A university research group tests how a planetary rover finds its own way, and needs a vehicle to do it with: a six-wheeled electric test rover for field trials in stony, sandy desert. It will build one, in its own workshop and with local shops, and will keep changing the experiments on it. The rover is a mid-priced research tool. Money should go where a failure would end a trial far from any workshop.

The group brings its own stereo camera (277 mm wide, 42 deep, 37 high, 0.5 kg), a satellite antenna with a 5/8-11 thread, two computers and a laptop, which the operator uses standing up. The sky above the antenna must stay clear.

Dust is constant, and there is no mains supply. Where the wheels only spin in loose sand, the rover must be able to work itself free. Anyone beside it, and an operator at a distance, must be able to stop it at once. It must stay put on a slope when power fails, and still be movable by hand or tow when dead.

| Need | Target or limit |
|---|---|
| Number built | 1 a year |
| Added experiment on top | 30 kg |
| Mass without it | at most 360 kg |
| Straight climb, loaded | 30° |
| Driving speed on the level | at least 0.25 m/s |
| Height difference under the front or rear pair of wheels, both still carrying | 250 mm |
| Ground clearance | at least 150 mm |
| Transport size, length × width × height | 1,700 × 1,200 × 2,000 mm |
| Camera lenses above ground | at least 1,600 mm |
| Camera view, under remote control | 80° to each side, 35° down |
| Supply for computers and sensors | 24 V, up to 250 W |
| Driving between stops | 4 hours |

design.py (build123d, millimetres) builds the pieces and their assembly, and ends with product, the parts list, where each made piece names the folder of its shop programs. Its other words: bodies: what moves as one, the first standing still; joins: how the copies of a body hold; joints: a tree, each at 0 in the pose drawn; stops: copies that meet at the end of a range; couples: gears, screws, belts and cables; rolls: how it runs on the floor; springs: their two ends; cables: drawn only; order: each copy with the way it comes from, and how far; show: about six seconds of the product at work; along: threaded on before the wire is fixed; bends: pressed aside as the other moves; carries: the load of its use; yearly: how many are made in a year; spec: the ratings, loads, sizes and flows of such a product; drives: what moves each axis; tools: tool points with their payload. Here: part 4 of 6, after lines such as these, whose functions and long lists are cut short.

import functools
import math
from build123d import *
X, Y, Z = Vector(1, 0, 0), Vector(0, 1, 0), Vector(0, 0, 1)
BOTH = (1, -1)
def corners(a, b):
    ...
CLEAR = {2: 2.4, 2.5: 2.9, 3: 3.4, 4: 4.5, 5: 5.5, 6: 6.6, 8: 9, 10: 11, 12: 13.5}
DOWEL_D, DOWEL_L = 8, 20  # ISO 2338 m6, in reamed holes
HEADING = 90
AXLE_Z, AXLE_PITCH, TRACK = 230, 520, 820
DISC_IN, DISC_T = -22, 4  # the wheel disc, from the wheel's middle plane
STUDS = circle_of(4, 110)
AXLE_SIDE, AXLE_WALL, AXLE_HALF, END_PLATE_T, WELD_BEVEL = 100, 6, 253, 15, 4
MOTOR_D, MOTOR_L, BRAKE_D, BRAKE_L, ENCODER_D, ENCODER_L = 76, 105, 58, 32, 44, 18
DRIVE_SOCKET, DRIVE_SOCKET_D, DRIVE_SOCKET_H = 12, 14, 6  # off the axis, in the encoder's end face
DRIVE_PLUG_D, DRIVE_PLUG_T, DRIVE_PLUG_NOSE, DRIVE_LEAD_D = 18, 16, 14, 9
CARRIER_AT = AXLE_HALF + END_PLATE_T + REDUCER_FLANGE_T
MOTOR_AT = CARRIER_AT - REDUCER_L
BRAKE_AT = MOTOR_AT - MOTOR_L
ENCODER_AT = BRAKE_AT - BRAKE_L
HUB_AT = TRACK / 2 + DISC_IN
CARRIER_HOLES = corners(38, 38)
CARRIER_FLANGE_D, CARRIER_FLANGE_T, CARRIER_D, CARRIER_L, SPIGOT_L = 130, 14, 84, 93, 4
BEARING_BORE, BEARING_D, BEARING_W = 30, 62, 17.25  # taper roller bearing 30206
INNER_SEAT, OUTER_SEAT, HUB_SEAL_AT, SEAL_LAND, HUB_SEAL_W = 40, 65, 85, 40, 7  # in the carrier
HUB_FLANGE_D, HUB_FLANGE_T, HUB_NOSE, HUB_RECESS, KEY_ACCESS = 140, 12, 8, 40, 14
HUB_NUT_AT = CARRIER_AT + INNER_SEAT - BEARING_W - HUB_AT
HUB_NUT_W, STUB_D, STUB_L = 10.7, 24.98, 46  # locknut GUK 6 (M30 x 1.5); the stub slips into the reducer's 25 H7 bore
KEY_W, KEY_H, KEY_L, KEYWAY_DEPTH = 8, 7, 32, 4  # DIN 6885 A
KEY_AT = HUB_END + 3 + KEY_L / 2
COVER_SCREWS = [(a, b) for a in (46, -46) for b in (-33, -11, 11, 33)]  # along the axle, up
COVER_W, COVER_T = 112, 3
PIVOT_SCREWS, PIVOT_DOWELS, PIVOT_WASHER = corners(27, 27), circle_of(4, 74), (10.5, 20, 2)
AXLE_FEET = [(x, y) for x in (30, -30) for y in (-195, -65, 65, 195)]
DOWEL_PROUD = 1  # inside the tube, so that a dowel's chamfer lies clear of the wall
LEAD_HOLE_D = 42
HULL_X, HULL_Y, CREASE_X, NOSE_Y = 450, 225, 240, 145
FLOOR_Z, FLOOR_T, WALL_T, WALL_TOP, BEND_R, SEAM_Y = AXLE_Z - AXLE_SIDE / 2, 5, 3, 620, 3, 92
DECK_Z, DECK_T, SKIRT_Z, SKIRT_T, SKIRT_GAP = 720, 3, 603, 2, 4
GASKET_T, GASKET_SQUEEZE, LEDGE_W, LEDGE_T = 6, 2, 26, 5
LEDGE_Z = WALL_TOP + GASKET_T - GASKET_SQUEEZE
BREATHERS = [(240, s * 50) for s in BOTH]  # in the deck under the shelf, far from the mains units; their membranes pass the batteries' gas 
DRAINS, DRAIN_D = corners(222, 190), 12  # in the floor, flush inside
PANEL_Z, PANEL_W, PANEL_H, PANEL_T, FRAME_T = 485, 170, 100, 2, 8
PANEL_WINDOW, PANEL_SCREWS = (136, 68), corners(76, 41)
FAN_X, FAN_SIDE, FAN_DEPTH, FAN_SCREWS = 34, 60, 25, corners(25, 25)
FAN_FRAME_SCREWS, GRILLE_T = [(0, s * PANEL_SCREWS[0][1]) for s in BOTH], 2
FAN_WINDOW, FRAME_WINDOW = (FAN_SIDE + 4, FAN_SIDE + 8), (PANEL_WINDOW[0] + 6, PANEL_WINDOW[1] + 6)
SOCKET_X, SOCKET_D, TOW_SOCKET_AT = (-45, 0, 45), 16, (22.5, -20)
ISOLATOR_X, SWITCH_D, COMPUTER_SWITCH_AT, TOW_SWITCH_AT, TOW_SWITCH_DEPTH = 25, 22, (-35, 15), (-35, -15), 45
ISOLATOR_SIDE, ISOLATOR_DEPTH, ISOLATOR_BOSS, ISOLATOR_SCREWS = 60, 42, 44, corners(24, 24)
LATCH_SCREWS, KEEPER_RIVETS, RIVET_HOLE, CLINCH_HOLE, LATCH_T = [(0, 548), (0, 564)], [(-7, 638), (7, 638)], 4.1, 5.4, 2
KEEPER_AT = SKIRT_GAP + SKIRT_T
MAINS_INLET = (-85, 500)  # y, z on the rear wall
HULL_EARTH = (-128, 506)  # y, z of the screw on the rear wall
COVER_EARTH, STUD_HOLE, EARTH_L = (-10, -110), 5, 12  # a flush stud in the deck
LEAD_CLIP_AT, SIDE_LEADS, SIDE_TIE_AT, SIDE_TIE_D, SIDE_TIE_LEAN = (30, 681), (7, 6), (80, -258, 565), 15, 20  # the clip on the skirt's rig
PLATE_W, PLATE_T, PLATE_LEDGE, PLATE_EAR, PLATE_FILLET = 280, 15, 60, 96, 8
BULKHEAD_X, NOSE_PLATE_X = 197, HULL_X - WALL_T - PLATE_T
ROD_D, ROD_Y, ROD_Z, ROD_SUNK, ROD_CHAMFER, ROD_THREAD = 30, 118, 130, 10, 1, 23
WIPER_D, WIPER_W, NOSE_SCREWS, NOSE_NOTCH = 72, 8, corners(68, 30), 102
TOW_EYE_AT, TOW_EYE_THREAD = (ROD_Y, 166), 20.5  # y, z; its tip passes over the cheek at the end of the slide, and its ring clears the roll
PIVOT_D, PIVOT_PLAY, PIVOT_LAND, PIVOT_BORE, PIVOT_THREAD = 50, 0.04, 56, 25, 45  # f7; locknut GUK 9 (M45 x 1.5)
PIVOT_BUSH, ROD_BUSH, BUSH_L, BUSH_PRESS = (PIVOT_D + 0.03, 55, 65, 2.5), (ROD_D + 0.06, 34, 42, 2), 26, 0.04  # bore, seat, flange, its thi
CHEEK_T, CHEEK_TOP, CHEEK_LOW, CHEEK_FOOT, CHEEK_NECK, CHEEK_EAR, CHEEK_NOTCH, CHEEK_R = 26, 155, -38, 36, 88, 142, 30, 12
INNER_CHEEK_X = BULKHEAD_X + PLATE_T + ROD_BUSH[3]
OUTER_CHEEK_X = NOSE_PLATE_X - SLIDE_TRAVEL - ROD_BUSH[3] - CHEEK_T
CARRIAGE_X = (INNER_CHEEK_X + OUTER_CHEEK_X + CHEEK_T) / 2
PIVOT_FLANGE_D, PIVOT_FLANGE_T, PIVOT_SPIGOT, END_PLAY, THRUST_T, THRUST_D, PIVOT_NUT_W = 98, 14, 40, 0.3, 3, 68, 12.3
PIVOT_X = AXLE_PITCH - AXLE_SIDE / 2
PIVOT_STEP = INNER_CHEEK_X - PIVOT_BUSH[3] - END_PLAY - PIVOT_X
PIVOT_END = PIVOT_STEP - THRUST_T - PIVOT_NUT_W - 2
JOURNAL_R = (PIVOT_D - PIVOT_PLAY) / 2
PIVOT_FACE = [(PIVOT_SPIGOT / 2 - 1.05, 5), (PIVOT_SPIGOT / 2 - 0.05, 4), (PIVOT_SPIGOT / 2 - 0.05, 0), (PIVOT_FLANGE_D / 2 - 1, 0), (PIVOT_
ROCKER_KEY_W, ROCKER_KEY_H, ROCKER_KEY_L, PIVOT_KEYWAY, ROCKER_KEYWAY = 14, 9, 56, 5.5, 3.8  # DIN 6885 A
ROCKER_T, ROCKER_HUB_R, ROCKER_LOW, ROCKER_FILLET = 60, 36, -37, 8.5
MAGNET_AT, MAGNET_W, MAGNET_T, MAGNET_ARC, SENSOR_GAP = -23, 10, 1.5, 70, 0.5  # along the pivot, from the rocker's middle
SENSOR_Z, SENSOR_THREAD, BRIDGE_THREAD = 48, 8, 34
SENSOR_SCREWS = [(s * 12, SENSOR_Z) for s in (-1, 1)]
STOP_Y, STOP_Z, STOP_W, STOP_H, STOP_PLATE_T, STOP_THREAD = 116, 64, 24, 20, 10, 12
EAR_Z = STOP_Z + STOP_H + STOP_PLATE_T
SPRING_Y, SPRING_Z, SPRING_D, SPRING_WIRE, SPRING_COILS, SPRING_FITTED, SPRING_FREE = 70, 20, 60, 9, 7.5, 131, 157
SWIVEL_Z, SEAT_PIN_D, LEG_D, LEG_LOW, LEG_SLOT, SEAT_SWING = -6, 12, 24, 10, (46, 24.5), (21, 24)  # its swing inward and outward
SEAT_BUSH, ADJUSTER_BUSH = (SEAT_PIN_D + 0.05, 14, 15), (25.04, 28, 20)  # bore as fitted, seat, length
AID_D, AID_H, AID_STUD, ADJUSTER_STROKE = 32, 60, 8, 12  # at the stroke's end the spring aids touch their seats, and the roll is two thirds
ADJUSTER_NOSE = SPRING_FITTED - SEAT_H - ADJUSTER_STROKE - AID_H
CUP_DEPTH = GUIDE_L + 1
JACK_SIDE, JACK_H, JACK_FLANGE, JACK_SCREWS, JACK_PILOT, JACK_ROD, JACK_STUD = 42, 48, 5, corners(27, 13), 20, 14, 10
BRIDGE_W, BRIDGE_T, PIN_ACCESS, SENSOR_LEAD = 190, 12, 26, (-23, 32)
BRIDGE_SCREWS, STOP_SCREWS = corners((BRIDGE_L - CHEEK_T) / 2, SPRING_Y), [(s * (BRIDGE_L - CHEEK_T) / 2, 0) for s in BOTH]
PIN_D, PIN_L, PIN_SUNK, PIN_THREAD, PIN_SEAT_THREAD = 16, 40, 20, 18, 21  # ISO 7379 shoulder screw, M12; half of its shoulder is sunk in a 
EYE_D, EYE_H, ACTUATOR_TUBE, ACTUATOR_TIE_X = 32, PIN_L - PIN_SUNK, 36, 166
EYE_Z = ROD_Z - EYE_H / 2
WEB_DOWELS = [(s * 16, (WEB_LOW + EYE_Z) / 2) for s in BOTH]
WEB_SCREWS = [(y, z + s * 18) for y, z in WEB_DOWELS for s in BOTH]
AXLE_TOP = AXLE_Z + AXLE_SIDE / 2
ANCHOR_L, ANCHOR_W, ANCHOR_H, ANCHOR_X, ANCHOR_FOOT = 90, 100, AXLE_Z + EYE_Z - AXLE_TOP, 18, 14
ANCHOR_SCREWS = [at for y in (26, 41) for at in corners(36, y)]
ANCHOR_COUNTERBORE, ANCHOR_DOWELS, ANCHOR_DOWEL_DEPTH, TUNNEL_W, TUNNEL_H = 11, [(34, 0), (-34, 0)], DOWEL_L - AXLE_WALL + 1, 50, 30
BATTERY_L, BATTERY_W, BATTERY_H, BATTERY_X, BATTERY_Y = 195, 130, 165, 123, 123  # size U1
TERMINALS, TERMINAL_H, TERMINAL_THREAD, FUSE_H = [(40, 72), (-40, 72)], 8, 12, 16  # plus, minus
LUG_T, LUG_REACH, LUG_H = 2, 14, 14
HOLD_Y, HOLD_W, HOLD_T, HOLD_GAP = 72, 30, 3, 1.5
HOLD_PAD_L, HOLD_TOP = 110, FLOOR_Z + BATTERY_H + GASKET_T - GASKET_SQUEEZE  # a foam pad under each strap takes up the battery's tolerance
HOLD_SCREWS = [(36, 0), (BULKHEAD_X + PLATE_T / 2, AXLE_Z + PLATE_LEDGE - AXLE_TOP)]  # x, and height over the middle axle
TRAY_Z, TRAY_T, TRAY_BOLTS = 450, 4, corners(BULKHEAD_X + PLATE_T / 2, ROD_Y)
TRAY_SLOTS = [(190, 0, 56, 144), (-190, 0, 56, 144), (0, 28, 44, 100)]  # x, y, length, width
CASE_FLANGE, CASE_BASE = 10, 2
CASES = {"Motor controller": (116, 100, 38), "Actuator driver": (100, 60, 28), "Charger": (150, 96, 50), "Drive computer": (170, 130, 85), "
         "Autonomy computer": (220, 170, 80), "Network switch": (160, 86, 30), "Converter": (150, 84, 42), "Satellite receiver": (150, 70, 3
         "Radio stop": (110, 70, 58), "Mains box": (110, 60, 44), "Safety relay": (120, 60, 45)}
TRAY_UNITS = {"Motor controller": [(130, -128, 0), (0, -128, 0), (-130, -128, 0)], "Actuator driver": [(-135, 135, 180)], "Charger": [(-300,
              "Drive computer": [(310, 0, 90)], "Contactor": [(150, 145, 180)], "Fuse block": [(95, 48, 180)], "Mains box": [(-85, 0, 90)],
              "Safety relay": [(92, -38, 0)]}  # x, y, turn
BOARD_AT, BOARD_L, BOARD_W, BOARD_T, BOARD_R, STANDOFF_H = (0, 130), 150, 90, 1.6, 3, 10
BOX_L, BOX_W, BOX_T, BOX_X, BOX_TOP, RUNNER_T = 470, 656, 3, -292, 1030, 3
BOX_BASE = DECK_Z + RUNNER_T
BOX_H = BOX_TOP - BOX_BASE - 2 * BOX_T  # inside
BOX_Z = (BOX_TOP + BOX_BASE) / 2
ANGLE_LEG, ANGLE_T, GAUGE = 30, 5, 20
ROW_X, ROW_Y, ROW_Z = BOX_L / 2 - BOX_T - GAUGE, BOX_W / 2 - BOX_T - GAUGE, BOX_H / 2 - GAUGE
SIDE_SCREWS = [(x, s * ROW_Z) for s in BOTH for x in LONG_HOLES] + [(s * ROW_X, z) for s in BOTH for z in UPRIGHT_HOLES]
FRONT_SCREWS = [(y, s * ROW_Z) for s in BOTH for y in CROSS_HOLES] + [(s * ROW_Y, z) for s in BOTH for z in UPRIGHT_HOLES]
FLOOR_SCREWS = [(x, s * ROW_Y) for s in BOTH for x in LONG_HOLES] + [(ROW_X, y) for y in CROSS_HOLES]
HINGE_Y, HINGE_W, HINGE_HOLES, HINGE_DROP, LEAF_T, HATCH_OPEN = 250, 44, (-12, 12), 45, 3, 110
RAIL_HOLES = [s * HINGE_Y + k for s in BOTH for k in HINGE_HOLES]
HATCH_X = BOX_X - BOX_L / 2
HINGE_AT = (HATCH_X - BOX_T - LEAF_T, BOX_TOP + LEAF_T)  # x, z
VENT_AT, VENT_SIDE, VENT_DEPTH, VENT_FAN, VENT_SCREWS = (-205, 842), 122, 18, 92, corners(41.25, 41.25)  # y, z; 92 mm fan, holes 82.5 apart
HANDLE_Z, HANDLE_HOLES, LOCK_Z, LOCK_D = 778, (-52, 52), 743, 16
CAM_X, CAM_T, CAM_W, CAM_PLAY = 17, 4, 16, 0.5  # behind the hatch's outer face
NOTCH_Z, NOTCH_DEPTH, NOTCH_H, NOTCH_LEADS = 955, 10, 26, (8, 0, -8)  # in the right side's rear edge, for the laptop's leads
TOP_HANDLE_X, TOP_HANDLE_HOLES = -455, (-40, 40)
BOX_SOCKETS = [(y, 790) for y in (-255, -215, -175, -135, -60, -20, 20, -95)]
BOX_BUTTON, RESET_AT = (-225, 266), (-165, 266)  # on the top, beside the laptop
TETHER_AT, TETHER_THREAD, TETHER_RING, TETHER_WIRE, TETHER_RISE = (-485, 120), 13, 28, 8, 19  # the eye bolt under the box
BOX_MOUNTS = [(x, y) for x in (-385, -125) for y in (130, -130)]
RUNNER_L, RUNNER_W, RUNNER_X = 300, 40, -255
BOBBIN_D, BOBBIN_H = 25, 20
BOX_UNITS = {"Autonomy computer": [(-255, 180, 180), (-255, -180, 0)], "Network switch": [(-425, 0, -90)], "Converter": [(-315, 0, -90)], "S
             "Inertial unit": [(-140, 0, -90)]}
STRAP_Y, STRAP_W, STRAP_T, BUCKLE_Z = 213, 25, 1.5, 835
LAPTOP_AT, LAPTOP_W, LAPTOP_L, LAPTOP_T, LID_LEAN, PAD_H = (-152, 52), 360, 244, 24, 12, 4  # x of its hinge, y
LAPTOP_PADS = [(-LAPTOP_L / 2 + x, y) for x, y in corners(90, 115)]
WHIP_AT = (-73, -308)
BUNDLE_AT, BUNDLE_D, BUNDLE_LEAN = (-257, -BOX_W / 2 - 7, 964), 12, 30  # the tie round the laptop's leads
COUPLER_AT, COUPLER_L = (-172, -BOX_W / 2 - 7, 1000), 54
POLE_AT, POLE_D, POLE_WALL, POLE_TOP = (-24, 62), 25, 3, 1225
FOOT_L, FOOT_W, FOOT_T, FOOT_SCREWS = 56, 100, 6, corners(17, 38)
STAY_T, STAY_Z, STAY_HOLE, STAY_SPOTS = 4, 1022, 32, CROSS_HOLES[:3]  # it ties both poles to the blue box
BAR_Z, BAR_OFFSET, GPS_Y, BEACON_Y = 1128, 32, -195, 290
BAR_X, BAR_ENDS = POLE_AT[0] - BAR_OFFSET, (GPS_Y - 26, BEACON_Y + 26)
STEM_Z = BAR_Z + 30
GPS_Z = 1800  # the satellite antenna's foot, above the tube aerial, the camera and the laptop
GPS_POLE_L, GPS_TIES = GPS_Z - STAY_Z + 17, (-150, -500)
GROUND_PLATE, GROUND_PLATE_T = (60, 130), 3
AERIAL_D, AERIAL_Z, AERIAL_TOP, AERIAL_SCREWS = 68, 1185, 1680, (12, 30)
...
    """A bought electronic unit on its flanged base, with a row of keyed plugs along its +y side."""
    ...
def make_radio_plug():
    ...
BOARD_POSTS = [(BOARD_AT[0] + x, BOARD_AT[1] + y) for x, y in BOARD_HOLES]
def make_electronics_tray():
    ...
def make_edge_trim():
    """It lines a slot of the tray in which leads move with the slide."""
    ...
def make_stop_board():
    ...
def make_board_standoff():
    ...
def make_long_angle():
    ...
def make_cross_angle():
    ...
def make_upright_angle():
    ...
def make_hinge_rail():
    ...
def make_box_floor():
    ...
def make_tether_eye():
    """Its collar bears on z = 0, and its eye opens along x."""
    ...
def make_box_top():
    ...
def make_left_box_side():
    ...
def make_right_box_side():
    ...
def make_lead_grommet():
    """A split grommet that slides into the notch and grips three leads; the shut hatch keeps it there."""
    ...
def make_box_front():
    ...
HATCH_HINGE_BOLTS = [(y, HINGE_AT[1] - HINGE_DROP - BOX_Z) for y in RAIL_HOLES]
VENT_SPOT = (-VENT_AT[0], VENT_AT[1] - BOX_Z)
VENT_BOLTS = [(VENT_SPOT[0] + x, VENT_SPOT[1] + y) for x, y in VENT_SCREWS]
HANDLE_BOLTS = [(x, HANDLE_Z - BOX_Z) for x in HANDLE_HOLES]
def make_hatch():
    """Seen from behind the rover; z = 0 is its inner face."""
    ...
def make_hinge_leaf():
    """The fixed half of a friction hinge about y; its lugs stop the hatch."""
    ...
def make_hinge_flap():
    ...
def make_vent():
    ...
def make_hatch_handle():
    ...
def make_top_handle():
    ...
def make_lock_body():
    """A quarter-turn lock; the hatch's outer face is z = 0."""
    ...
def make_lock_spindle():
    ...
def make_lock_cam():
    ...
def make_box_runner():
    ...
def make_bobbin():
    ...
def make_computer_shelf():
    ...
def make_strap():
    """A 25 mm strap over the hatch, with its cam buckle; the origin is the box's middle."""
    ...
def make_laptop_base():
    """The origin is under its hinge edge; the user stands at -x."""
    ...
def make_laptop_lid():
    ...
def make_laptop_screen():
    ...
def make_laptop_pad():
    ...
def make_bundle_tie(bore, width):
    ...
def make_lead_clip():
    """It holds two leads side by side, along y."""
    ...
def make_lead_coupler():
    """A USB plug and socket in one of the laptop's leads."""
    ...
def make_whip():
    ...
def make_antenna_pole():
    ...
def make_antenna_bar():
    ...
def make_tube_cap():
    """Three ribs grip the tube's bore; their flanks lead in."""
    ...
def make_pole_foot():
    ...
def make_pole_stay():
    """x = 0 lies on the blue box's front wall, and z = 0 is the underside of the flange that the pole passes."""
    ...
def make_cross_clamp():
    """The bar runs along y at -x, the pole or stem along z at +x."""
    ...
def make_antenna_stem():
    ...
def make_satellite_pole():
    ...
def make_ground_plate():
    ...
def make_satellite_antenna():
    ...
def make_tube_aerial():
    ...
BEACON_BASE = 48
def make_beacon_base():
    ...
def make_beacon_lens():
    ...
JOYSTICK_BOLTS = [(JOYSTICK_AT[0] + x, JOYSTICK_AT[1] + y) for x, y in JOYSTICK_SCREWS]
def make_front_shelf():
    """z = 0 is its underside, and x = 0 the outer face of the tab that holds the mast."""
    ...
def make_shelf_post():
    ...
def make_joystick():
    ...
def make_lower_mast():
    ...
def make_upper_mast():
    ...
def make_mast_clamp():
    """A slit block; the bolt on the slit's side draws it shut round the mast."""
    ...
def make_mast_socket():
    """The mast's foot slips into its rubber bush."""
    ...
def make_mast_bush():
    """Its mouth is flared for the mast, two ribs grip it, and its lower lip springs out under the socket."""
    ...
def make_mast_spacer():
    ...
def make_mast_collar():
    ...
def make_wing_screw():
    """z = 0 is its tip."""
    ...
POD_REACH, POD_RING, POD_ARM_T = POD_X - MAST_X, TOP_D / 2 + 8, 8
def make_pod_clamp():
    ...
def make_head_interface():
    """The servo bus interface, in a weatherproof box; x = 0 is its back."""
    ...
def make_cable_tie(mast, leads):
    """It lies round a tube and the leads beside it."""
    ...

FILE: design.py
# ================================================================ Fasteners: standard, thread, length
SCREWS = {"Wheel stud": ("ISO4762", 10, 30), "Carrier screw": ("ISO4762", 8, 40), "Pivot screw": ("ISO4762", 10, 20), "Service screw": ("ISO7380", 6, 10), "Rack screw": ("ISO4762", 6, 16),
          "Axle foot screw": ("ISO7380", 6, 12), "Plate foot screw": ("ISO7380", 8, 20), "Nose screw": ("ISO7380", 8, 16), "Rod screw": ("ISO7380", 10, 25), "Bridge screw": ("ISO4017", 8, 45),
          "Rocker set screw": ("ISO4026", 8, 8), "Seat pin screw": ("ISO4026", 6, 10), "Web screw": ("ISO4762", 8, 45), "Bump stop screw": ("ISO4762", 6, 20),
          "Earth screw": ("ISO4762", 5, 16), "Jack screw": ("ISO4762", 5, 16), "Sensor screw": ("ISO4762", 3, 10), "Anchor screw": ("ISO4762", 6, 20),
          "Strap screw": ("ISO4762", 6, 10), "Terminal screw": ("ISO4762", 6, 12), "Stay screw": ("ISO7380", 5, 12), "Servo side screw": ("ISO4762", 2.5, 8),
          "Divider screw": ("ISO7380", 6, 16), "Tray screw": ("ISO4762", 6, 16), "Unit screw": ("ISO4762", 4, 6), "Board screw": ("ISO4762", 3, 6), "Frame screw": ("ISO7380", 4, 16),
          "Isolator screw": ("ISO7380", 4, 10), "Fan screw": ("ISO7380", 4, 12), "Latch screw": ("ISO7380", 4, 8), "Box screw": ("ISO7380", 5, 8), "Hinge screw": ("ISO7380", 5, 12),
          "Flap screw": ("ISO7380", 5, 16), "Top handle screw": ("ISO7380", 5, 12), "Vent screw": ("ISO4762", 4, 35), "Handle screw": ("ISO7380", 6, 16), "Cam screw": ("ISO7380", 4, 8),
          "Bobbin screw": ("ISO4762", 6, 12), "Foot screw": ("ISO4762", 6, 20), "Clamp set screw": ("ISO4026", 8, 10), "Aerial set screw": ("ISO4026", 6, 20), "Post screw": ("ISO7380", 8, 20),
          "Joystick screw": ("ISO7380", 5, 16), "Lower mast bolt": ("ISO4762", 8, 60), "Upper mast bolt": ("ISO7380", 8, 90), "Mast pin": ("ISO4762", 6, 55), "Plug screw": ("ISO4762", 5, 12),
          "Servo screw": ("ISO4762", 2.5, 10), "Horn screw": ("ISO4762", 2, 6), "Camera screw": ("ISO4762", 3, 10), "Camera end screw": ("ISO4762", 3, 8), "Pod screw": ("ISO4762", 4, 16),
          "Pod set screw": ("ISO4026", 6, 12), "Rack latch screw": ("ISO7380", 4, 10)}
LOCK_NUTS = {"Wheel nut": 10, "Earth nut": 5, "Flap nut": 5, "Top handle nut": 5, "Bobbin nut": 6, "Foot nut": 6, "Mast nut": 8, "Mast pin nut": 6, "Tether nut": 6}


def fastener(name):
    if name in LOCK_NUTS:
        return make_lock_nut(LOCK_NUTS[name])
    standard, d, length = SCREWS[name]
    return {"ISO4762": make_cap_screw, "ISO7380": make_button_screw, "ISO4026": make_set_screw, "ISO4017": make_hex_bolt}[standard](d, length)


# ================================================================ Places
STAND, FLIP = Rot(0, 0, HEADING), Rot(180, 0, 0)
ENDS = [Rot(0, 0, 0), Rot(0, 0, 180)]  # the rear is the front turned round
DRIVE_SPOTS = [(x, s) for x in (AXLE_PITCH, 0, -AXLE_PITCH) for s in BOTH]
DRIVES = [upright((x, 0, AXLE_Z), (0, s, 0)) for x, s in DRIVE_SPOTS]
FACETS = [(-1, -1), (0, -1), (1, -1), (-1, 1), (0, 1), (1, 1)]  # fans, sockets, switches, air outlet, two blanks
PANELS = [facet(end, side, PANEL_Z) for end, side in FACETS]
LATCH_SPOTS = corners(1, 1)
LATCHES = [facet(end, side) for end, side in LATCH_SPOTS]


def within(frames, *places):
    return [frame * place for frame in frames for place in places]


def pattern(spots, z, flipped=False):
    return [Pos(x, y, z) * FLIP if flipped else Pos(x, y, z) for x, y in spots]


def at_drives(along, spots=((0, 0),), flipped=False):
    return within(DRIVES, *pattern(spots, along, flipped))


def on_pivot(x, way=1):
    return upright((x, 0, AXLE_Z), (way, 0, 0))


def angle_at(corner, first_leg, second_leg):
    return facing(corner, second_leg, first_leg.cross(second_leg))


CHEEKS = within(ENDS, on_pivot(INNER_CHEEK_X + CHEEK_T, -1), on_pivot(OUTER_CHEEK_X))
SLIDE_PLATES = within(ENDS, on_pivot(BULKHEAD_X), on_pivot(NOSE_PLATE_X + PLATE_T, -1))
CARRIAGES = within(ENDS, Pos(CARRIAGE_X, 0, AXLE_Z))
JACKS = within(CARRIAGES, *within(ENDS, Pos(0, SPRING_Y, CHEEK_TOP + BRIDGE_T)))
PIVOTS, ROCKERS = within(ENDS, on_pivot(PIVOT_X)), within(ENDS, on_pivot(CARRIAGE_X))
SWIVELS = within(CARRIAGES, *within(ENDS, Pos(0, SPRING_Y, SWIVEL_Z)))
SENSORS = within(ENDS, on_pivot(INNER_CHEEK_X + CHEEK_T))
BUMP_STOPS = within(CARRIAGES, *[Pos(0, s * STOP_Y, EAR_Z) for s in BOTH])
ANCHOR = Pos(0, 0, AXLE_TOP)
# A drive's lead leaves its plug toward the pivot, or upward at the middle axle.
DRIVE_PLUGS = [facing((drive * Pos(DRIVE_SOCKET, 0, ENCODER_AT - ENCODER_L)).position, s * Y, -math.copysign(1, x) * X if x else Z) for drive, (x, s) in zip(DRIVES, DRIVE_SPOTS)]
LEAD_PAIR = DRIVE_LEAD_D / 2 + 0.5  # an axle's two leads lie so far to each side of the middle
ACTUATOR_TIE = (ACTUATOR_TUBE, [(s * LEAD_PAIR, -23, DRIVE_LEAD_D) for s in BOTH])
SERVICE, RACK_ROOT = on_pivot(-ROOT_X), on_pivot(ROOT_X, -1)

BATTERIES = [end * Pos(BATTERY_X, s * BATTERY_Y, FLOOR_Z) * Rot(0, 0, 90 - 90 * s) for end in ENDS for s in BOTH]
BATTERY_STRAPS = within(ENDS, *[Pos(BATTERY_X, s * HOLD_Y, AXLE_TOP) for s in BOTH])
POLES = within(BATTERIES, *pattern(TERMINALS, BATTERY_H + TERMINAL_H))
PACK_PLUS, PACK_MINUS = (2, 6), (1, 5)  # platform, payload
LUGS = [pole * Pos(0, 0, FUSE_H * (k in PACK_PLUS)) for k, pole in enumerate(POLES)]
EARTHS = [upright((-HULL_X, *HULL_EARTH), X), Pos(*COVER_EARTH, DECK_Z) * FLIP]
GLAND = upright((-HULL_X, *MAINS_INLET), -X)
TRAY_TOP, BOARD_Z = TRAY_Z + TRAY_T, TRAY_Z + TRAY_T + STANDOFF_H
BOX_FRONT_X, BOX_SIDE_Y, RACK_LEVEL = BOX_X + BOX_L / 2 - BOX_T, BOX_W / 2 - BOX_T, BOX_BASE + BOX_T + BOBBIN_H
BOX_SIDES = [upright((BOX_X, s * BOX_SIDE_Y, BOX_Z), (0, s, 0)) for s in BOTH]
BOX_FRONT, HATCH = upright((BOX_FRONT_X, 0, BOX_Z), X), upright((HATCH_X, 0, BOX_Z), -X)
HINGES = [Pos(HINGE_AT[0], s * HINGE_Y, HINGE_AT[1]) for s in BOTH]
LOCK = HATCH * Pos(0, LOCK_Z - BOX_Z, BOX_T)
UNITS = {**unit_places(TRAY_UNITS, TRAY_TOP), **unit_places(BOX_UNITS, RACK_LEVEL + TRAY_T), **unit_places(SHELF_UNITS, SHELF_Z + SHELF_T)}
UNIT_SCREWS = [pattern(unit_screws(units), z + CASE_BASE) for units, z in ((TRAY_UNITS, TRAY_TOP), (BOX_UNITS, RACK_LEVEL + TRAY_T), (SHELF_UNITS, SHELF_Z + SHELF_T))]
SOCKETS = [*[(PANELS[1] * Pos(x, 0, PANEL_T), PANEL_T) for x in SOCKET_X],
           *[(upright((BOX_FRONT_X + BOX_T, y, z), X), BOX_T) for y, z in BOX_SOCKETS]]  # each with its wall's thickness
COMPUTER_SWITCH, TOW_SWITCH = within([PANELS[2]], *pattern([COMPUTER_SWITCH_AT, TOW_SWITCH_AT], PANEL_T))
TOW_SOCKET = PANELS[1] * Pos(*TOW_SOCKET_AT, PANEL_T)
DECK_BREATHERS = pattern(BREATHERS, DECK_Z)
SKIRT_CLIP = facet(0, -1) * Pos(*LEAD_CLIP_AT, KEEPER_AT)
SIDE_RUN = Vector(math.sin(math.radians(SIDE_TIE_LEAN)), 0, -math.cos(math.radians(SIDE_TIE_LEAN)))
TETHER_EYE = Pos(*TETHER_AT, BOX_BASE) * FLIP
TOW_EYE = upright((HULL_X, TOW_EYE_AT[0], AXLE_Z + TOW_EYE_AT[1]), X)
ISOLATOR = PANELS[2] * Pos(ISOLATOR_X, 0)
STAY_SCREWS = [(y, ROW_Z) for y in STAY_SPOTS]
PLAIN_FRONT_SCREWS = [at for at in FRONT_SCREWS if at not in STAY_SCREWS]
BUTTONS = [(Pos(*SHELF_BUTTON, SHELF_Z + SHELF_T), SHELF_T), (Pos(*BOX_BUTTON, BOX_TOP), BOX_T)]  # each with its wall's thickness
RESET = Pos(*RESET_AT, BOX_TOP)
PANEL_PARTS = [*SOCKETS, (COMPUTER_SWITCH, PANEL_T), (LOCK, BOX_T), (GLAND, WALL_T), (RESET, BOX_T), *[(place, DECK_T) for place in DECK_BREATHERS], (TOW_SOCKET, PANEL_T)]  # each has an M16 nut behind its wall
SWITCH_NUT, LOCK_NUT, GLAND_NUT, RESET_NUT, *BREATHER_NUTS, TOW_SOCKET_NUT = [f"Panel nut-{k + 1}" for k in range(len(SOCKETS), len(PANEL_PARTS))]
RADIO_OUTLET = UNITS["Radio stop"][0] * facing((RADIO_PLUG[0], -CASES["Radio stop"][1] / 2, RADIO_PLUG[1]), -Y)
LEAN = Vector(1, 0, math.tan(math.radians(BUNDLE_LEAN))).normalized()
HULL_FANS = within([PANELS[0]], Pos(FAN_X, 0), Pos(-FAN_X, 0))
LAPTOP = Pos(*LAPTOP_AT, BOX_TOP + PAD_H)
CROSS_CLAMPS = [*[Pos(BAR_X + BAR_OFFSET / 2, y, BAR_Z) for y in (POLE_AT[1], GPS_Y)], Pos(BAR_X - BAR_OFFSET / 2, BEACON_Y, BAR_Z) * Rot(0, 0, 180)]
GPS, BEACON = Pos(POLE_AT[0], GPS_Y, GPS_Z), Pos(BAR_X - BAR_OFFSET, BEACON_Y, STEM_Z)
CLAMP_BOLTS = [[(s * CLAMP_Y, z) for s in BOTH] for z in CLAMP_LEVELS]
SERVOS = [Pos(PAN_X, 0, HEAD_Z), facing((PAN_X, -SERVO_H / 2, TILT_Z), -Y, Z)]
CAMERA = Pos(PAN_X + CAMERA_X, 0, TILT_Z + CAMERA_RISE + BRACKET_T + CAMERA_PLATE_T)
GENERATOR = Pos(*GENERATOR_AT)
RACK_LATCHES = [Pos(x, y, GENERATOR_AT[2]) * Rot(0, 0, 90 - 90 * s) for x, y, s in HOOKS]
OUTLET = GENERATOR * Pos(OUTLET_AT[0], GENERATOR_ROWS[0][0] - 9, OUTLET_AT[1])


def copies(piece, places):
    piece = fastener(piece) if isinstance(piece, str) else piece
    return [STAND * place * piece for place in places]


def behind(place, thickness):
    """Where the nut of a panel part sits."""
    return place * Pos(0, 0, -thickness) * FLIP


if __name__ == "__main__":
    assembly = Compound(children=[
        # Hull
        STAND * Pos(0, 0, FLOOR_Z - FLOOR_T) * make_hull_floor(),  # Hull floor-1
        STAND * Pos(0, 0, FLOOR_Z) * make_left_wall(),  # Left wall-1
        STAND * Pos(0, 0, FLOOR_Z) * ENDS[1] * make_right_wall(),  # Right wall-1
        *copies(make_drain_plug(), pattern(DRAINS, FLOOR_Z - FLOOR_T, True)),  # Drain plug
        *copies(make_fan_panel(), PANELS[0::3]),  # Fan panel
        *copies(make_filter_mat(*FAN_WINDOW, 4, FRAME_T - GRILLE_T), within(PANELS[:1], *pattern(FAN_WINDOWS, PANEL_T))),  # Inlet filter
        *copies(make_fan_grille(), within(PANELS[:1], *pattern(FAN_WINDOWS, PANEL_T + FRAME_T - GRILLE_T))),  # Fan grille
        STAND * PANELS[3] * Pos(0, 0, PANEL_T) * make_filter_mat(*FRAME_WINDOW, 8, FRAME_T),  # Outlet filter-1
        STAND * PANELS[1] * make_socket_panel(),  # Socket panel-1
        STAND * PANELS[2] * make_switch_panel(),  # Switch panel-1
        *copies(make_blank_panel(), PANELS[4:]),  # Blank panel
        STAND * PANELS[0] * Pos(0, 0, PANEL_T) * make_fan_frame(),  # Fan frame-1
        *copies(make_panel_frame(), within(PANELS[1:], Pos(0, 0, PANEL_T))),  # Panel frame
        *copies("Frame screw", within(PANELS, *pattern(PANEL_SCREWS, PANEL_T + FRAME_T))),  # Frame screw
        *copies("Frame screw", within(PANELS[:1], *pattern(FAN_FRAME_SCREWS, PANEL_T + FRAME_T))),  # Frame screw
        *copies(make_fan(FAN_SIDE, FAN_SCREWS[0][0], 4), HULL_FANS),  # Hull fan
        *copies("Fan screw", within(HULL_FANS, *pattern(FAN_SCREWS, PANEL_T))),  # Fan screw
        *copies(make_connector(), [place for place, _ in SOCKETS]),  # Connector
        *copies(make_push_switch(), [COMPUTER_SWITCH, RESET]),  # Push switch
        STAND * TOW_SWITCH * make_tow_switch(),  # Tow switch-1
        STAND * TOW_SOCKET * make_tow_socket(),  # Tow socket-1
        *copies(make_thin_nut(SOCKET_D, 20, 4), [behind(*part) for part in PANEL_PARTS]),  # Panel nut
        STAND * GLAND * make_gland(),  # Mains gland-1
        STAND * ISOLATOR * make_isolator(),  # Isolator-1
        *copies("Isolator screw", within([ISOLATOR], *pattern(ISOLATOR_SCREWS, PANEL_T))),  # Isolator screw
        *copies(make_stop_button(), [place for place, _ in BUTTONS]),  # Stop button
        *copies(make_thin_nut(SWITCH_D, 27, 4), [behind(*part) for part in (*BUTTONS, (TOW_SWITCH, PANEL_T))]),  # Switch nut
        *copies(make_latch(), within(LATCHES, Pos(0, SKIRT_Z))),  # Latch
        *copies("Latch screw", within(LATCHES, *pattern(LATCH_SCREWS, LATCH_T))),  # Latch screw
        *copies(make_clinch_nut(), within(LATCHES, *pattern(LATCH_SCREWS, -WALL_T, True))),  # Clinch nut
        *copies(make_clinch_nut(), within(PANELS, *pattern(PANEL_SCREWS, -WALL_T, True))),  # Clinch nut
        *copies(make_clinch_nut(), within(PANELS[:1], *pattern(FAN_FRAME_SCREWS, -WALL_T, True))),  # Clinch nut
        *copies(make_cover_rest(), [facet(end, side, LEDGE_Z) * Pos(0, 0, -WALL_T) * Rot(0, 90, 0) for end, side in FACETS]),  # Cover rest
        STAND * EARTHS[0] * FLIP * fastener("Earth screw"),  # Earth screw-1
        STAND * EARTHS[1] * make_clinch_stud(),  # Earth stud-1
        *copies(make_lug(5), within(EARTHS, Pos(0, 0, WALL_T))),  # Earth lug
        *copies("Earth nut", within(EARTHS, Pos(0, 0, WALL_T + LUG_T))),  # Earth nut
        # Cover
        *copies(make_cover_skirt(), within(ENDS, Pos(0, 0, SKIRT_Z))),  # Cover skirt
        STAND * Pos(0, 0, LEDGE_Z) * make_cover_ledge(),  # Cover ledge-1
        STAND * Pos(0, 0, LEDGE_Z - GASKET_T) * make_cover_gasket(),  # Cover gasket-1
        STAND * Pos(0, 0, DECK_Z - DECK_T) * make_deck(),  # Deck-1
        *copies(make_breather(), DECK_BREATHERS),  # Breather
        STAND * SKIRT_CLIP * make_lead_clip(),  # Lead clip-1
        STAND * facing(SIDE_TIE_AT, SIDE_RUN) * make_bundle_tie(SIDE_TIE_D, TIE_W),  # Side tie-1
        *copies(make_latch_keeper(), within(LATCHES, Pos(0, SKIRT_Z, KEEPER_AT))),  # Latch keeper
        *copies(make_rivet(SKIRT_T + LATCH_T), within(LATCHES, *pattern(KEEPER_RIVETS, KEEPER_AT + LATCH_T))),  # Keeper rivet
        # Axle housings
        *copies(make_end_axle_tube(), within(ENDS, Pos(AXLE_PITCH, 0, AXLE_Z))),  # End axle tube
        STAND * Pos(0, 0, AXLE_Z) * make_middle_axle_tube(),  # Middle axle tube-1
        STAND * ANCHOR * make_grommet(LEAD_HOLE_D, AXLE_WALL, LEAD_HOLE_D - 4),  # Grommet-1
        *copies(make_axle_flange(), [facet(0, s, AXLE_Z) for s in BOTH]),  # Axle flange
        *copies(make_axle_end_plate(), at_drives(AXLE_HALF)),  # Axle end plate
        *copies("Axle foot screw", pattern(AXLE_FEET, FLOOR_Z - FLOOR_T, True)),  # Axle foot screw
        STAND * SERVICE * make_service_cover(),  # Service cover-1
        *copies("Service screw", within([SERVICE], *pattern(COVER_SCREWS, COVER_T))),  # Service screw
        # Wheel drives
        *copies(make_reducer_case(), at_drives(CARRIER_AT)),  # Reducer case
        *copies(make_reducer_output(), at_drives(CARRIER_AT)),  # Reducer output
        *copies(make_sun_pinion(), at_drives(MOTOR_AT + 8.2)),  # Sun pinion
        *copies(make_motor_stator(), at_drives(MOTOR_AT)),  # Motor stator
        *copies(make_motor_rotor(), at_drives(MOTOR_AT)),  # Motor rotor
        *copies(make_brake_magnet(), at_drives(BRAKE_AT)),  # Brake magnet
        *copies(make_brake_disc(), at_drives(BRAKE_AT)),  # Brake disc
        *copies(make_encoder(), at_drives(ENCODER_AT)),  # Encoder
        *copies(make_drive_plug(), DRIVE_PLUGS),  # Drive plug
        *copies(make_hub_carrier(), at_drives(CARRIER_AT)),  # Hub carrier
        *copies("Carrier screw", at_drives(CARRIER_AT + CARRIER_FLANGE_T, CARRIER_HOLES)),  # Carrier screw
        *copies(make_bearing_cup(), within(DRIVES, Pos(0, 0, CARRIER_AT + OUTER_SEAT), Pos(0, 0, CARRIER_AT + INNER_SEAT) * FLIP)),  # Bearing cup
        *copies(make_bearing_cone(), within(DRIVES, Pos(0, 0, CARRIER_AT + OUTER_SEAT), Pos(0, 0, CARRIER_AT + INNER_SEAT) * FLIP)),  # Bearing cone
        *copies(make_lip_seal(SEAL_LAND, BEARING_D, HUB_SEAL_W), at_drives(CARRIER_AT + HUB_SEAL_AT)),  # Hub seal
        *copies(make_hub_shaft(), at_drives(HUB_AT)),  # Hub shaft
        *copies(make_shaft_nut(BEARING_BORE, 44, HUB_NUT_W), at_drives(HUB_AT + HUB_NUT_AT, flipped=True)),  # Hub locknut
        *copies(make_key(KEY_L, KEY_W, KEY_H), within(DRIVES, facing((0, STUB_D / 2 - KEYWAY_DEPTH, HUB_AT + KEY_AT), Y, Z))),  # Hub key
        *copies("Wheel stud", at_drives(HUB_AT - HUB_FLANGE_T, STUDS, True)),  # Wheel stud
        *copies(make_rim(), at_drives(TRACK / 2)),  # Rim
        *copies(make_tyre(), at_drives(TRACK / 2)),  # Tyre
        *copies("Wheel nut", at_drives(HUB_AT + DISC_T, STUDS)),  # Wheel nut
        # Slides and roll pivots
        *copies(make_slide_plate(), SLIDE_PLATES),  # Slide plate
        *copies(make_guide_rod(), within(SLIDE_PLATES[0::2], *pattern(ROD_SPOTS, PLATE_T - ROD_SUNK))),  # Guide rod
        *copies("Rod screw", [plate_at * at for plate_at, wall in zip(SLIDE_PLATES, (0, WALL_T) * 2) for at in pattern(ROD_SPOTS, -wall, True)]),  # Rod screw
        *copies("Plate foot screw", pattern(PLATE_BOLTS, FLOOR_Z - FLOOR_T, True)),  # Plate foot screw
        *copies("Nose screw", within(SLIDE_PLATES[1::2], *pattern(NOSE_SCREWS, -WALL_T, True))),  # Nose screw
        STAND * TOW_EYE * make_tow_eye(),  # Tow eye-1
        *copies(make_lip_seal(PIVOT_LAND, WIPER_D, WIPER_W), within(ENDS, on_pivot(NOSE_PLATE_X + PLATE_T - WIPER_W))),  # Wiper
        *copies(make_cheek(), CHEEKS),  # Cheek
        *copies(make_dry_bush(*PIVOT_BUSH), within(CHEEKS, Pos(0, 0, CHEEK_T))),  # Pivot bush
        *copies(make_dry_bush(*ROD_BUSH), within(CHEEKS, *pattern(ROD_SPOTS, CHEEK_T))),  # Rod bush
        *copies(make_carriage_web(), CARRIAGES),  # Carriage web
        *copies("Web screw", within(CHEEKS, *pattern(WEB_SCREWS, CHEEK_T))),  # Web screw
        *copies(make_dowel(), [*within(CHEEKS, *pattern(WEB_DOWELS, -DOWEL_L / 2)), *within([ANCHOR], *pattern(ANCHOR_DOWELS, -AXLE_WALL))]),  # Dowel
        *copies(make_bump_stop(), BUMP_STOPS),  # Bump stop
        *copies(make_bump_stop_plate(), BUMP_STOPS),  # Bump stop plate
        *copies("Bump stop screw", within(BUMP_STOPS, *pattern(STOP_SCREWS, -STOP_PLATE_T, True))),  # Bump stop screw
        *copies(make_bridge(), within(CARRIAGES, Pos(0, 0, CHEEK_TOP))),  # Bridge
        *copies(make_washer(8.4, 16, 1.6), within(CARRIAGES, *pattern(BRIDGE_SCREWS, CHEEK_TOP + BRIDGE_T))),  # Bridge washer
        *copies("Bridge screw", within(CARRIAGES, *pattern(BRIDGE_SCREWS, CHEEK_TOP + BRIDGE_T + 1.6))),  # Bridge screw
        *copies(make_pivot(), PIVOTS),  # Pivot
        *copies(make_pivot_sleeve(), within(ENDS, on_pivot(PIVOT_X + PIVOT_FACE[0][1]), on_pivot(PIVOT_X + PIVOT_END, -1))),  # Pivot sleeve
        *copies(make_dowel(), within(PIVOTS, *pattern(PIVOT_DOWELS, AXLE_WALL + DOWEL_PROUD - DOWEL_L))),  # Pivot dowel
        *copies(make_washer(*PIVOT_WASHER), within(PIVOTS, *pattern(PIVOT_SCREWS, AXLE_WALL))),  # Pivot washer
        *copies("Pivot screw", within(PIVOTS, *pattern(PIVOT_SCREWS, AXLE_WALL + PIVOT_WASHER[2]))),  # Pivot screw
        *copies(make_thrust_washer(), within(ENDS, on_pivot(PIVOT_X + PIVOT_STEP, -1))),  # Thrust washer
        *copies(make_shaft_nut(PIVOT_THREAD, 62, PIVOT_NUT_W), within(ENDS, on_pivot(PIVOT_X + PIVOT_STEP - THRUST_T, -1))),  # Pivot locknut
        *copies(make_rocker(), ROCKERS),  # Rocker
        *copies(make_key(ROCKER_KEY_L, ROCKER_KEY_W, ROCKER_KEY_H), within(PIVOTS, *KEY_SEATS)),  # Rocker key
        *copies("Rocker set screw", within(CARRIAGES, Pos(0, 0, PIVOT_KEYWAY - JOURNAL_R - ROCKER_KEY_H - SCREWS["Rocker set screw"][2]) * FLIP)),  # Rocker set screw
        *copies(make_sensor_magnet(), within(ROCKERS, Pos(0, 0, MAGNET_AT))),  # Sensor magnet
        *copies(make_roll_sensor(), within(SENSORS, Pos(0, SENSOR_Z))),  # Roll sensor
        *copies("Sensor screw", within(SENSORS, *pattern(SENSOR_SCREWS, 4))),  # Sensor screw
        *copies(make_spring_seat(), SWIVELS),  # Spring seat
        *copies(make_plain_bush(*SEAT_BUSH), within(SWIVELS, facing((-SEAT_BUSH[2] / 2, 0, 0), X))),  # Seat bush
        *copies(make_dowel(SEAT_PIN_D, ROCKER_T), within(SWIVELS, facing((-ROCKER_T / 2, 0, 0), X))),  # Seat pin
        *copies("Seat pin screw", within(ROCKERS, *[facing(at + out * (SEAT_PIN_D / 2 + SCREWS["Seat pin screw"][2]), out) for at, out in PIN_LOCKS])),  # Seat pin screw
        *copies(make_roll_spring(), within(CARRIAGES, *pattern(ADJUSTER_SPOTS, SPRING_Z))),  # Roll spring
        *copies(make_spring_adjuster(), within(CARRIAGES, *pattern(ADJUSTER_SPOTS, SPRING_Z + SPRING_FITTED))),  # Spring adjuster
        *copies(make_plain_bush(*ADJUSTER_BUSH), within(JACKS, Pos(0, 0, -BRIDGE_T - ADJUSTER_BUSH[2]))),  # Adjuster bush
        *copies(make_seat_guide(), within(JACKS, Pos(0, 0, -BRIDGE_T))),  # Seat guide
        *copies(make_jack_case(), JACKS),  # Jack case
        *copies(make_jack_rod(), within(JACKS, Pos(0, 0, -BRIDGE_T - CUP_DEPTH))),  # Jack rod
        *copies("Jack screw", within(JACKS, *pattern(JACK_SCREWS, JACK_FLANGE))),  # Jack screw
        *copies(make_spring_aid(), within(CARRIAGES, *pattern(ADJUSTER_SPOTS, SPRING_Z + SPRING_FITTED - ADJUSTER_NOSE - AID_H))),  # Spring aid
        STAND * ANCHOR * make_actuator_anchor(),  # Actuator anchor-1
        *copies("Anchor screw", pattern(ANCHOR_SCREWS, AXLE_TOP + ANCHOR_FOOT)),  # Anchor screw
        *copies(make_actuator_case(), within(ENDS, Pos(ANCHOR_X, 0, AXLE_Z + EYE_Z))),  # Actuator case
        *copies(make_actuator_rod(), within(CARRIAGES, Pos(0, 0, EYE_Z))),  # Actuator rod
        *copies(make_shoulder_screw(), within(ENDS, *[Pos(x, 0, AXLE_Z + EYE_Z - PIN_SUNK) for x in (ANCHOR_X, CARRIAGE_X)])),  # Actuator pin
        *copies(make_cable_tie(*ACTUATOR_TIE), within(ENDS, upright((ACTUATOR_TIE_X, 0, AXLE_Z + ROD_Z), X))),  # Lead tie
        # Batteries and electronics
        *copies(make_battery(), BATTERIES),  # Battery

        *copies(make_battery_strap(), BATTERY_STRAPS),  # Battery strap
        *copies(make_battery_pad(), within(BATTERY_STRAPS, Pos(0, 0, HOLD_TOP - GASKET_T - AXLE_TOP))),  # Battery pad
        STAND * POLES[PACK_PLUS[0]] * make_terminal_fuse(),  # Platform fuse-1
        STAND * POLES[PACK_PLUS[1]] * make_terminal_fuse(),  # Payload fuse-1
        *copies(make_lug(6), LUGS),  # Battery lug
        *copies("Terminal screw", within(LUGS, Pos(0, 0, LUG_T))),  # Terminal screw
        *copies("Strap screw", within(BATTERY_STRAPS, *[Pos(x - BATTERY_X, 0, z + HOLD_T) for x, z in HOLD_SCREWS])),  # Strap screw
        *copies(make_battery_divider(), within(ENDS, Pos(BATTERY_X, 0, FLOOR_Z))),  # Battery divider
        *copies("Divider screw", pattern(DIVIDER_BOLTS, FLOOR_Z - FLOOR_T, True)),  # Divider screw
        STAND * Pos(0, 0, TRAY_Z) * make_electronics_tray(),  # Electronics tray-1
        *copies(make_edge_trim(), [Pos(x, y, TRAY_Z) for x, y, *_ in TRAY_SLOTS[:2]]),  # Tray grommet
        *copies("Tray screw", pattern(TRAY_BOLTS, TRAY_TOP)),  # Tray screw
        *copies(make_case("Motor controller"), UNITS["Motor controller"]),  # Motor controller
        *copies(make_case("Actuator driver"), UNITS["Actuator driver"]),  # Actuator driver
        *copies(make_case("Charger"), UNITS["Charger"]),  # Charger
        *copies(make_case("Drive computer"), UNITS["Drive computer"]),  # Drive computer
        *copies(make_case("Contactor"), UNITS["Contactor"]),  # Contactor
        *copies(make_case("Fuse block"), UNITS["Fuse block"]),  # Fuse block
        *copies(make_case("Mains box"), UNITS["Mains box"]),  # Mains box
        *copies(make_case("Safety relay"), UNITS["Safety relay"]),  # Safety relay
        *copies("Unit screw", [place for places in UNIT_SCREWS for place in places]),  # Unit screw
        *copies(make_board_standoff(), pattern(BOARD_POSTS, TRAY_TOP)),  # Board standoff
        STAND * Pos(*BOARD_AT, BOARD_Z) * make_stop_board(),  # Stop board-1
        *copies("Board screw", pattern(BOARD_POSTS, BOARD_Z + BOARD_T)),  # Board screw
        # Blue box
        *copies(make_box_runner(), [Pos(RUNNER_X, s * BOX_MOUNTS[0][1], DECK_Z) for s in BOTH]),  # Box runner
        STAND * Pos(BOX_X, 0, BOX_BASE) * make_box_floor(),  # Box floor-1
        STAND * TETHER_EYE * make_tether_eye(),  # Tether eye-1
        STAND * behind(TETHER_EYE, BOX_T) * fastener("Tether nut"),  # Tether nut-1
        STAND * Pos(BOX_X, 0, BOX_TOP - BOX_T) * make_box_top(),  # Box top-1
        STAND * BOX_SIDES[0] * make_left_box_side(),  # Left box side-1
        STAND * BOX_SIDES[1] * make_right_box_side(),  # Right box side-1
        STAND * BOX_SIDES[1] * Pos(-BOX_L / 2, NOTCH_Z - BOX_Z) * make_lead_grommet(),  # Lead grommet-1
        STAND * BOX_FRONT * make_box_front(),  # Box front-1
        *copies(make_long_angle(), [angle_at((BOX_X, s * BOX_SIDE_Y, BOX_Z - up * BOX_H / 2), -s * Y, up * Z) for up in BOTH for s in BOTH]),  # Long angle
        *copies(make_cross_angle(), [angle_at((BOX_FRONT_X, 0, BOX_Z - up * BOX_H / 2), -X, up * Z) for up in BOTH]),  # Cross angle
        *copies(make_upright_angle(), [angle_at((BOX_X + e * ROW_X + GAUGE, s * BOX_SIDE_Y, BOX_Z), -X, -s * Y) for e in BOTH for s in BOTH]),  # Upright angle
        STAND * angle_at((HATCH_X + BOX_T, 0, BOX_TOP - BOX_T), X, -Z) * make_hinge_rail(),  # Hinge rail-1
        *copies("Box screw", within([Pos(BOX_X, 0, 0)], *pattern(FLOOR_SCREWS, BOX_BASE, True), *pattern(FLOOR_SCREWS, BOX_TOP))),  # Box screw
        *copies("Box screw", [*within(BOX_SIDES, *pattern(SIDE_SCREWS, BOX_T)), *within([BOX_FRONT], *pattern(PLAIN_FRONT_SCREWS, BOX_T))]),  # Box screw
        STAND * HATCH * make_hatch(),  # Hatch-1
        *copies(make_hinge_leaf(), HINGES),  # Hinge leaf
        *copies(make_hinge_flap(), HINGES),  # Hinge flap
        *copies("Hinge screw", [Pos(BOX_X - ROW_X, y, BOX_TOP + LEAF_T) for y in RAIL_HOLES]),  # Hinge screw
        *copies("Flap screw", within([HATCH], *pattern(HATCH_HINGE_BOLTS, BOX_T + LEAF_T))),  # Flap screw
        *copies("Flap nut", within([HATCH], *pattern(HATCH_HINGE_BOLTS, 0, True))),  # Flap nut
        STAND * HATCH * Pos(*VENT_SPOT, BOX_T) * make_vent(),  # Vent-1
        STAND * HATCH * Pos(*VENT_SPOT) * make_fan(VENT_FAN, VENT_SCREWS[0][0], CLEAR[4]),  # Box fan-1
        *copies("Vent screw", within([HATCH], *pattern(VENT_BOLTS, -FAN_DEPTH, True))),  # Vent screw
        STAND * HATCH * Pos(0, HANDLE_Z - BOX_Z, BOX_T) * make_hatch_handle(),  # Hatch handle-1
        *copies("Handle screw", within([HATCH], *pattern(HANDLE_BOLTS, 0, True))),  # Handle screw
        STAND * LOCK * make_lock_body(),  # Lock body-1
        STAND * LOCK * make_lock_spindle(),  # Lock spindle-1
        STAND * LOCK * Pos(0, 0, -CAM_X) * make_lock_cam(),  # Lock cam-1
        STAND * behind(LOCK, CAM_X + CAM_T) * fastener("Cam screw"),  # Cam screw-1
        STAND * Pos(TOP_HANDLE_X, 0, BOX_TOP) * make_top_handle(),  # Top handle-1
        *copies("Top handle screw", [Pos(TOP_HANDLE_X, y, BOX_TOP + 2) for y in TOP_HANDLE_HOLES]),  # Top handle screw
        *copies("Top handle nut", [Pos(TOP_HANDLE_X, y, BOX_TOP - BOX_T) * FLIP for y in TOP_HANDLE_HOLES]),  # Top handle nut
        *copies(make_bobbin(), pattern(BOX_MOUNTS, BOX_BASE + BOX_T)),  # Rubber mount
        *copies("Bobbin nut", pattern(BOX_MOUNTS, DECK_Z - DECK_T, True)),  # Bobbin nut
        STAND * Pos(BOX_X, 0, RACK_LEVEL) * make_computer_shelf(),  # Computer shelf-1
        *copies("Bobbin screw", pattern(BOX_MOUNTS, RACK_LEVEL + TRAY_T)),  # Bobbin screw
        *copies(make_case("Autonomy computer"), UNITS["Autonomy computer"]),  # Autonomy computer
        *copies(make_case("Network switch"), UNITS["Network switch"]),  # Network switch
        *copies(make_case("Converter"), UNITS["Converter"]),  # Converter
        *copies(make_case("Satellite receiver"), UNITS["Satellite receiver"]),  # Satellite receiver
        *copies(make_case("Inertial unit"), UNITS["Inertial unit"]),  # Inertial unit
        STAND * Pos(BOX_X, STRAP_Y, BOX_Z) * make_strap(),  # Lashing strap-1
        *copies(make_laptop_pad(), within([LAPTOP], *pattern(LAPTOP_PADS, -PAD_H))),  # Laptop pad
        STAND * LAPTOP * make_laptop_base(),  # Laptop base-1
        STAND * LAPTOP * make_laptop_lid(),  # Laptop lid-1
        STAND * LAPTOP * make_laptop_screen(),  # Laptop screen-1
        STAND * facing(BUNDLE_AT, LEAN) * make_bundle_tie(BUNDLE_D, 16),  # Bundle tie-1
        STAND * facing(COUPLER_AT, LEAN, LEAN.cross(Y)) * make_lead_coupler(),  # Lead coupler-1
        STAND * Pos(*WHIP_AT, BOX_TOP) * make_whip(),  # Whip aerial-1
        # Antenna bar
        STAND * Pos(*POLE_AT, DECK_Z) * make_pole_foot(),  # Pole foot-1
        STAND * Pos(*POLE_AT, DECK_Z + FOOT_T) * make_antenna_pole(),  # Antenna pole-1
        STAND * Pos(BOX_FRONT_X + BOX_T, 0, STAY_Z) * make_pole_stay(),  # Pole stay-1
        *copies(make_grommet(STAY_HOLE, STAY_T, POLE_D - 0.4), pattern([POLE_AT, (POLE_AT[0], GPS_Y)], STAY_Z + STAY_T)),  # Stay bush
        *copies("Stay screw", within([BOX_FRONT], *pattern(STAY_SCREWS, BOX_T + STAY_T))),  # Stay screw
        *copies("Foot screw", pattern(FOOT_BOLTS, DECK_Z + FOOT_T)),  # Foot screw
        *copies("Foot nut", pattern(FOOT_BOLTS, DECK_Z - DECK_T, True)),  # Foot nut
        STAND * facing((BAR_X, BAR_ENDS[0], BAR_Z), Y) * make_antenna_bar(),  # Antenna bar-1
        *copies(make_tube_cap(), [facing((BAR_X, y, BAR_Z), s * Y) for y, s in zip(BAR_ENDS, (-1, 1))]),  # Tube cap
        *copies(make_cross_clamp(), CROSS_CLAMPS),  # Cross clamp
        *copies("Clamp set screw", within(CROSS_CLAMPS, *[facing((s * ((BAR_OFFSET + POLE_D) / 2 + 10), 0, 0), s * X) for s in BOTH])),  # Clamp set screw
        STAND * BEACON * make_antenna_stem(),  # Antenna stem-1
        STAND * GPS * make_satellite_pole(),  # Satellite pole-1
        *copies(make_cable_tie(POLE_D, [(17, 0, 5)]), within([GPS], *[Pos(0, 0, z) for z in GPS_TIES])),  # Pole tie
        STAND * GPS * Pos(0, 35) * make_ground_plate(),  # Ground plate-1
        STAND * GPS * Pos(0, 0, GROUND_PLATE_T) * make_satellite_antenna(),  # Satellite antenna-1
        STAND * BEACON * make_beacon_base(),  # Beacon base-1
        STAND * BEACON * Pos(0, 0, BEACON_BASE) * make_beacon_lens(),  # Beacon lens-1
        STAND * Pos(*POLE_AT, AERIAL_Z) * make_tube_aerial(),  # Tube aerial-1
        *copies("Aerial set screw", [facing((POLE_AT[0] + POLE_D / 2 + 20, POLE_AT[1], AERIAL_Z + z), X) for z in AERIAL_SCREWS]),  # Aerial set screw
        # Front shelf
        STAND * Pos(CLAMP_X, 0, SHELF_Z) * make_front_shelf(),  # Front shelf-1
        *copies(make_shelf_post(), pattern(SHELF_POSTS, DECK_Z)),  # Shelf post
        *copies("Post screw", [*pattern(SHELF_POSTS, SHELF_Z + SHELF_T), *pattern(SHELF_POSTS, DECK_Z - DECK_T, True)]),  # Post screw
        STAND * Pos(*JOYSTICK_AT, SHELF_Z + SHELF_T) * make_joystick(),  # Joystick-1
        *copies("Joystick screw", pattern(JOYSTICK_BOLTS, SHELF_Z, True)),  # Joystick screw
        *copies(make_case("Radio stop"), UNITS["Radio stop"]),  # Radio stop
        STAND * RADIO_OUTLET * make_radio_plug(),  # Radio stop plug-1
        # Mast and camera head
        *copies(make_mast_spacer(), [facing((HULL_X, y, z), X) for y, z in CLAMP_BOLTS[0]]),  # Mast spacer
        STAND * Pos(MAST_X, 0, CLAMP_LEVELS[0]) * make_mast_socket(),  # Mast socket-1
        STAND * Pos(MAST_X, 0, CLAMP_LEVELS[0]) * make_mast_bush(),  # Mast bush-1
        STAND * Pos(MAST_X, 0, CLAMP_LEVELS[1]) * make_mast_clamp(),  # Mast clamp-1
        *copies("Lower mast bolt", [facing((HULL_X - WALL_T, y, z), -X) for y, z in CLAMP_BOLTS[0]]),  # Lower mast bolt
        *copies(make_washer(8.4, 24, 2), [facing((CLAMP_X - SHELF_T, y, z), -X) for y, z in CLAMP_BOLTS[1]]),  # Mast washer
        *copies("Upper mast bolt", [facing((CLAMP_X + CLAMP_L, y, z), X) for y, z in CLAMP_BOLTS[1]]),  # Upper mast bolt
        *copies("Mast nut", [facing((CLAMP_X - SHELF_T - 2, y, z), -X) for y, z in CLAMP_BOLTS[1]]),  # Mast nut
        STAND * Pos(MAST_X, 0, MAST_FOOT) * make_lower_mast(),  # Lower mast-1
        STAND * Pos(MAST_X, 0, MAST_JOINT) * make_mast_collar(),  # Mast collar-1
        STAND * Pos(MAST_X, 0, TOP_FOOT) * make_upper_mast(),  # Upper mast-1
        STAND * facing((MAST_X - TOP_D / 2, 0, MAST_JOINT + WING_Z), -X, Y) * make_wing_screw(),  # Wing screw-1
        STAND * facing((MAST_X - MAST_D / 2, 0, MAST_PIN_Z), -X) * fastener("Mast pin"),  # Mast pin-1
        STAND * facing((MAST_X + MAST_D / 2, 0, MAST_PIN_Z), X) * fastener("Mast pin nut"),  # Mast pin nut-1
        STAND * Pos(MAST_X, 0, UPPER_TIE[0]) * make_cable_tie(*UPPER_TIE[1:]),  # Upper cable tie-1
        STAND * Pos(MAST_X, 0, MIDDLE_TIE[0]) * make_cable_tie(*MIDDLE_TIE[1:]),  # Middle cable tie-1
        STAND * Pos(MAST_X, 0, LOWER_TIE[0]) * make_cable_tie(*LOWER_TIE[1:]),  # Lower cable tie-1
        STAND * Pos(MAST_X, 0, POD_CLAMP_Z) * make_pod_clamp(),  # Pod clamp-1
        STAND * facing((MAST_X - TOP_D / 2 - 12, 0, POD_CLAMP_Z), -X) * fastener("Pod set screw"),  # Pod set screw-1
        STAND * Pos(POD_X, 0, POD_Z) * make_head_interface(),  # Head interface-1
        *copies("Pod screw", [facing((POD_X - POD_ARM_T, y, POD_CLAMP_Z), -X) for y in POD_SCREWS]),  # Pod screw
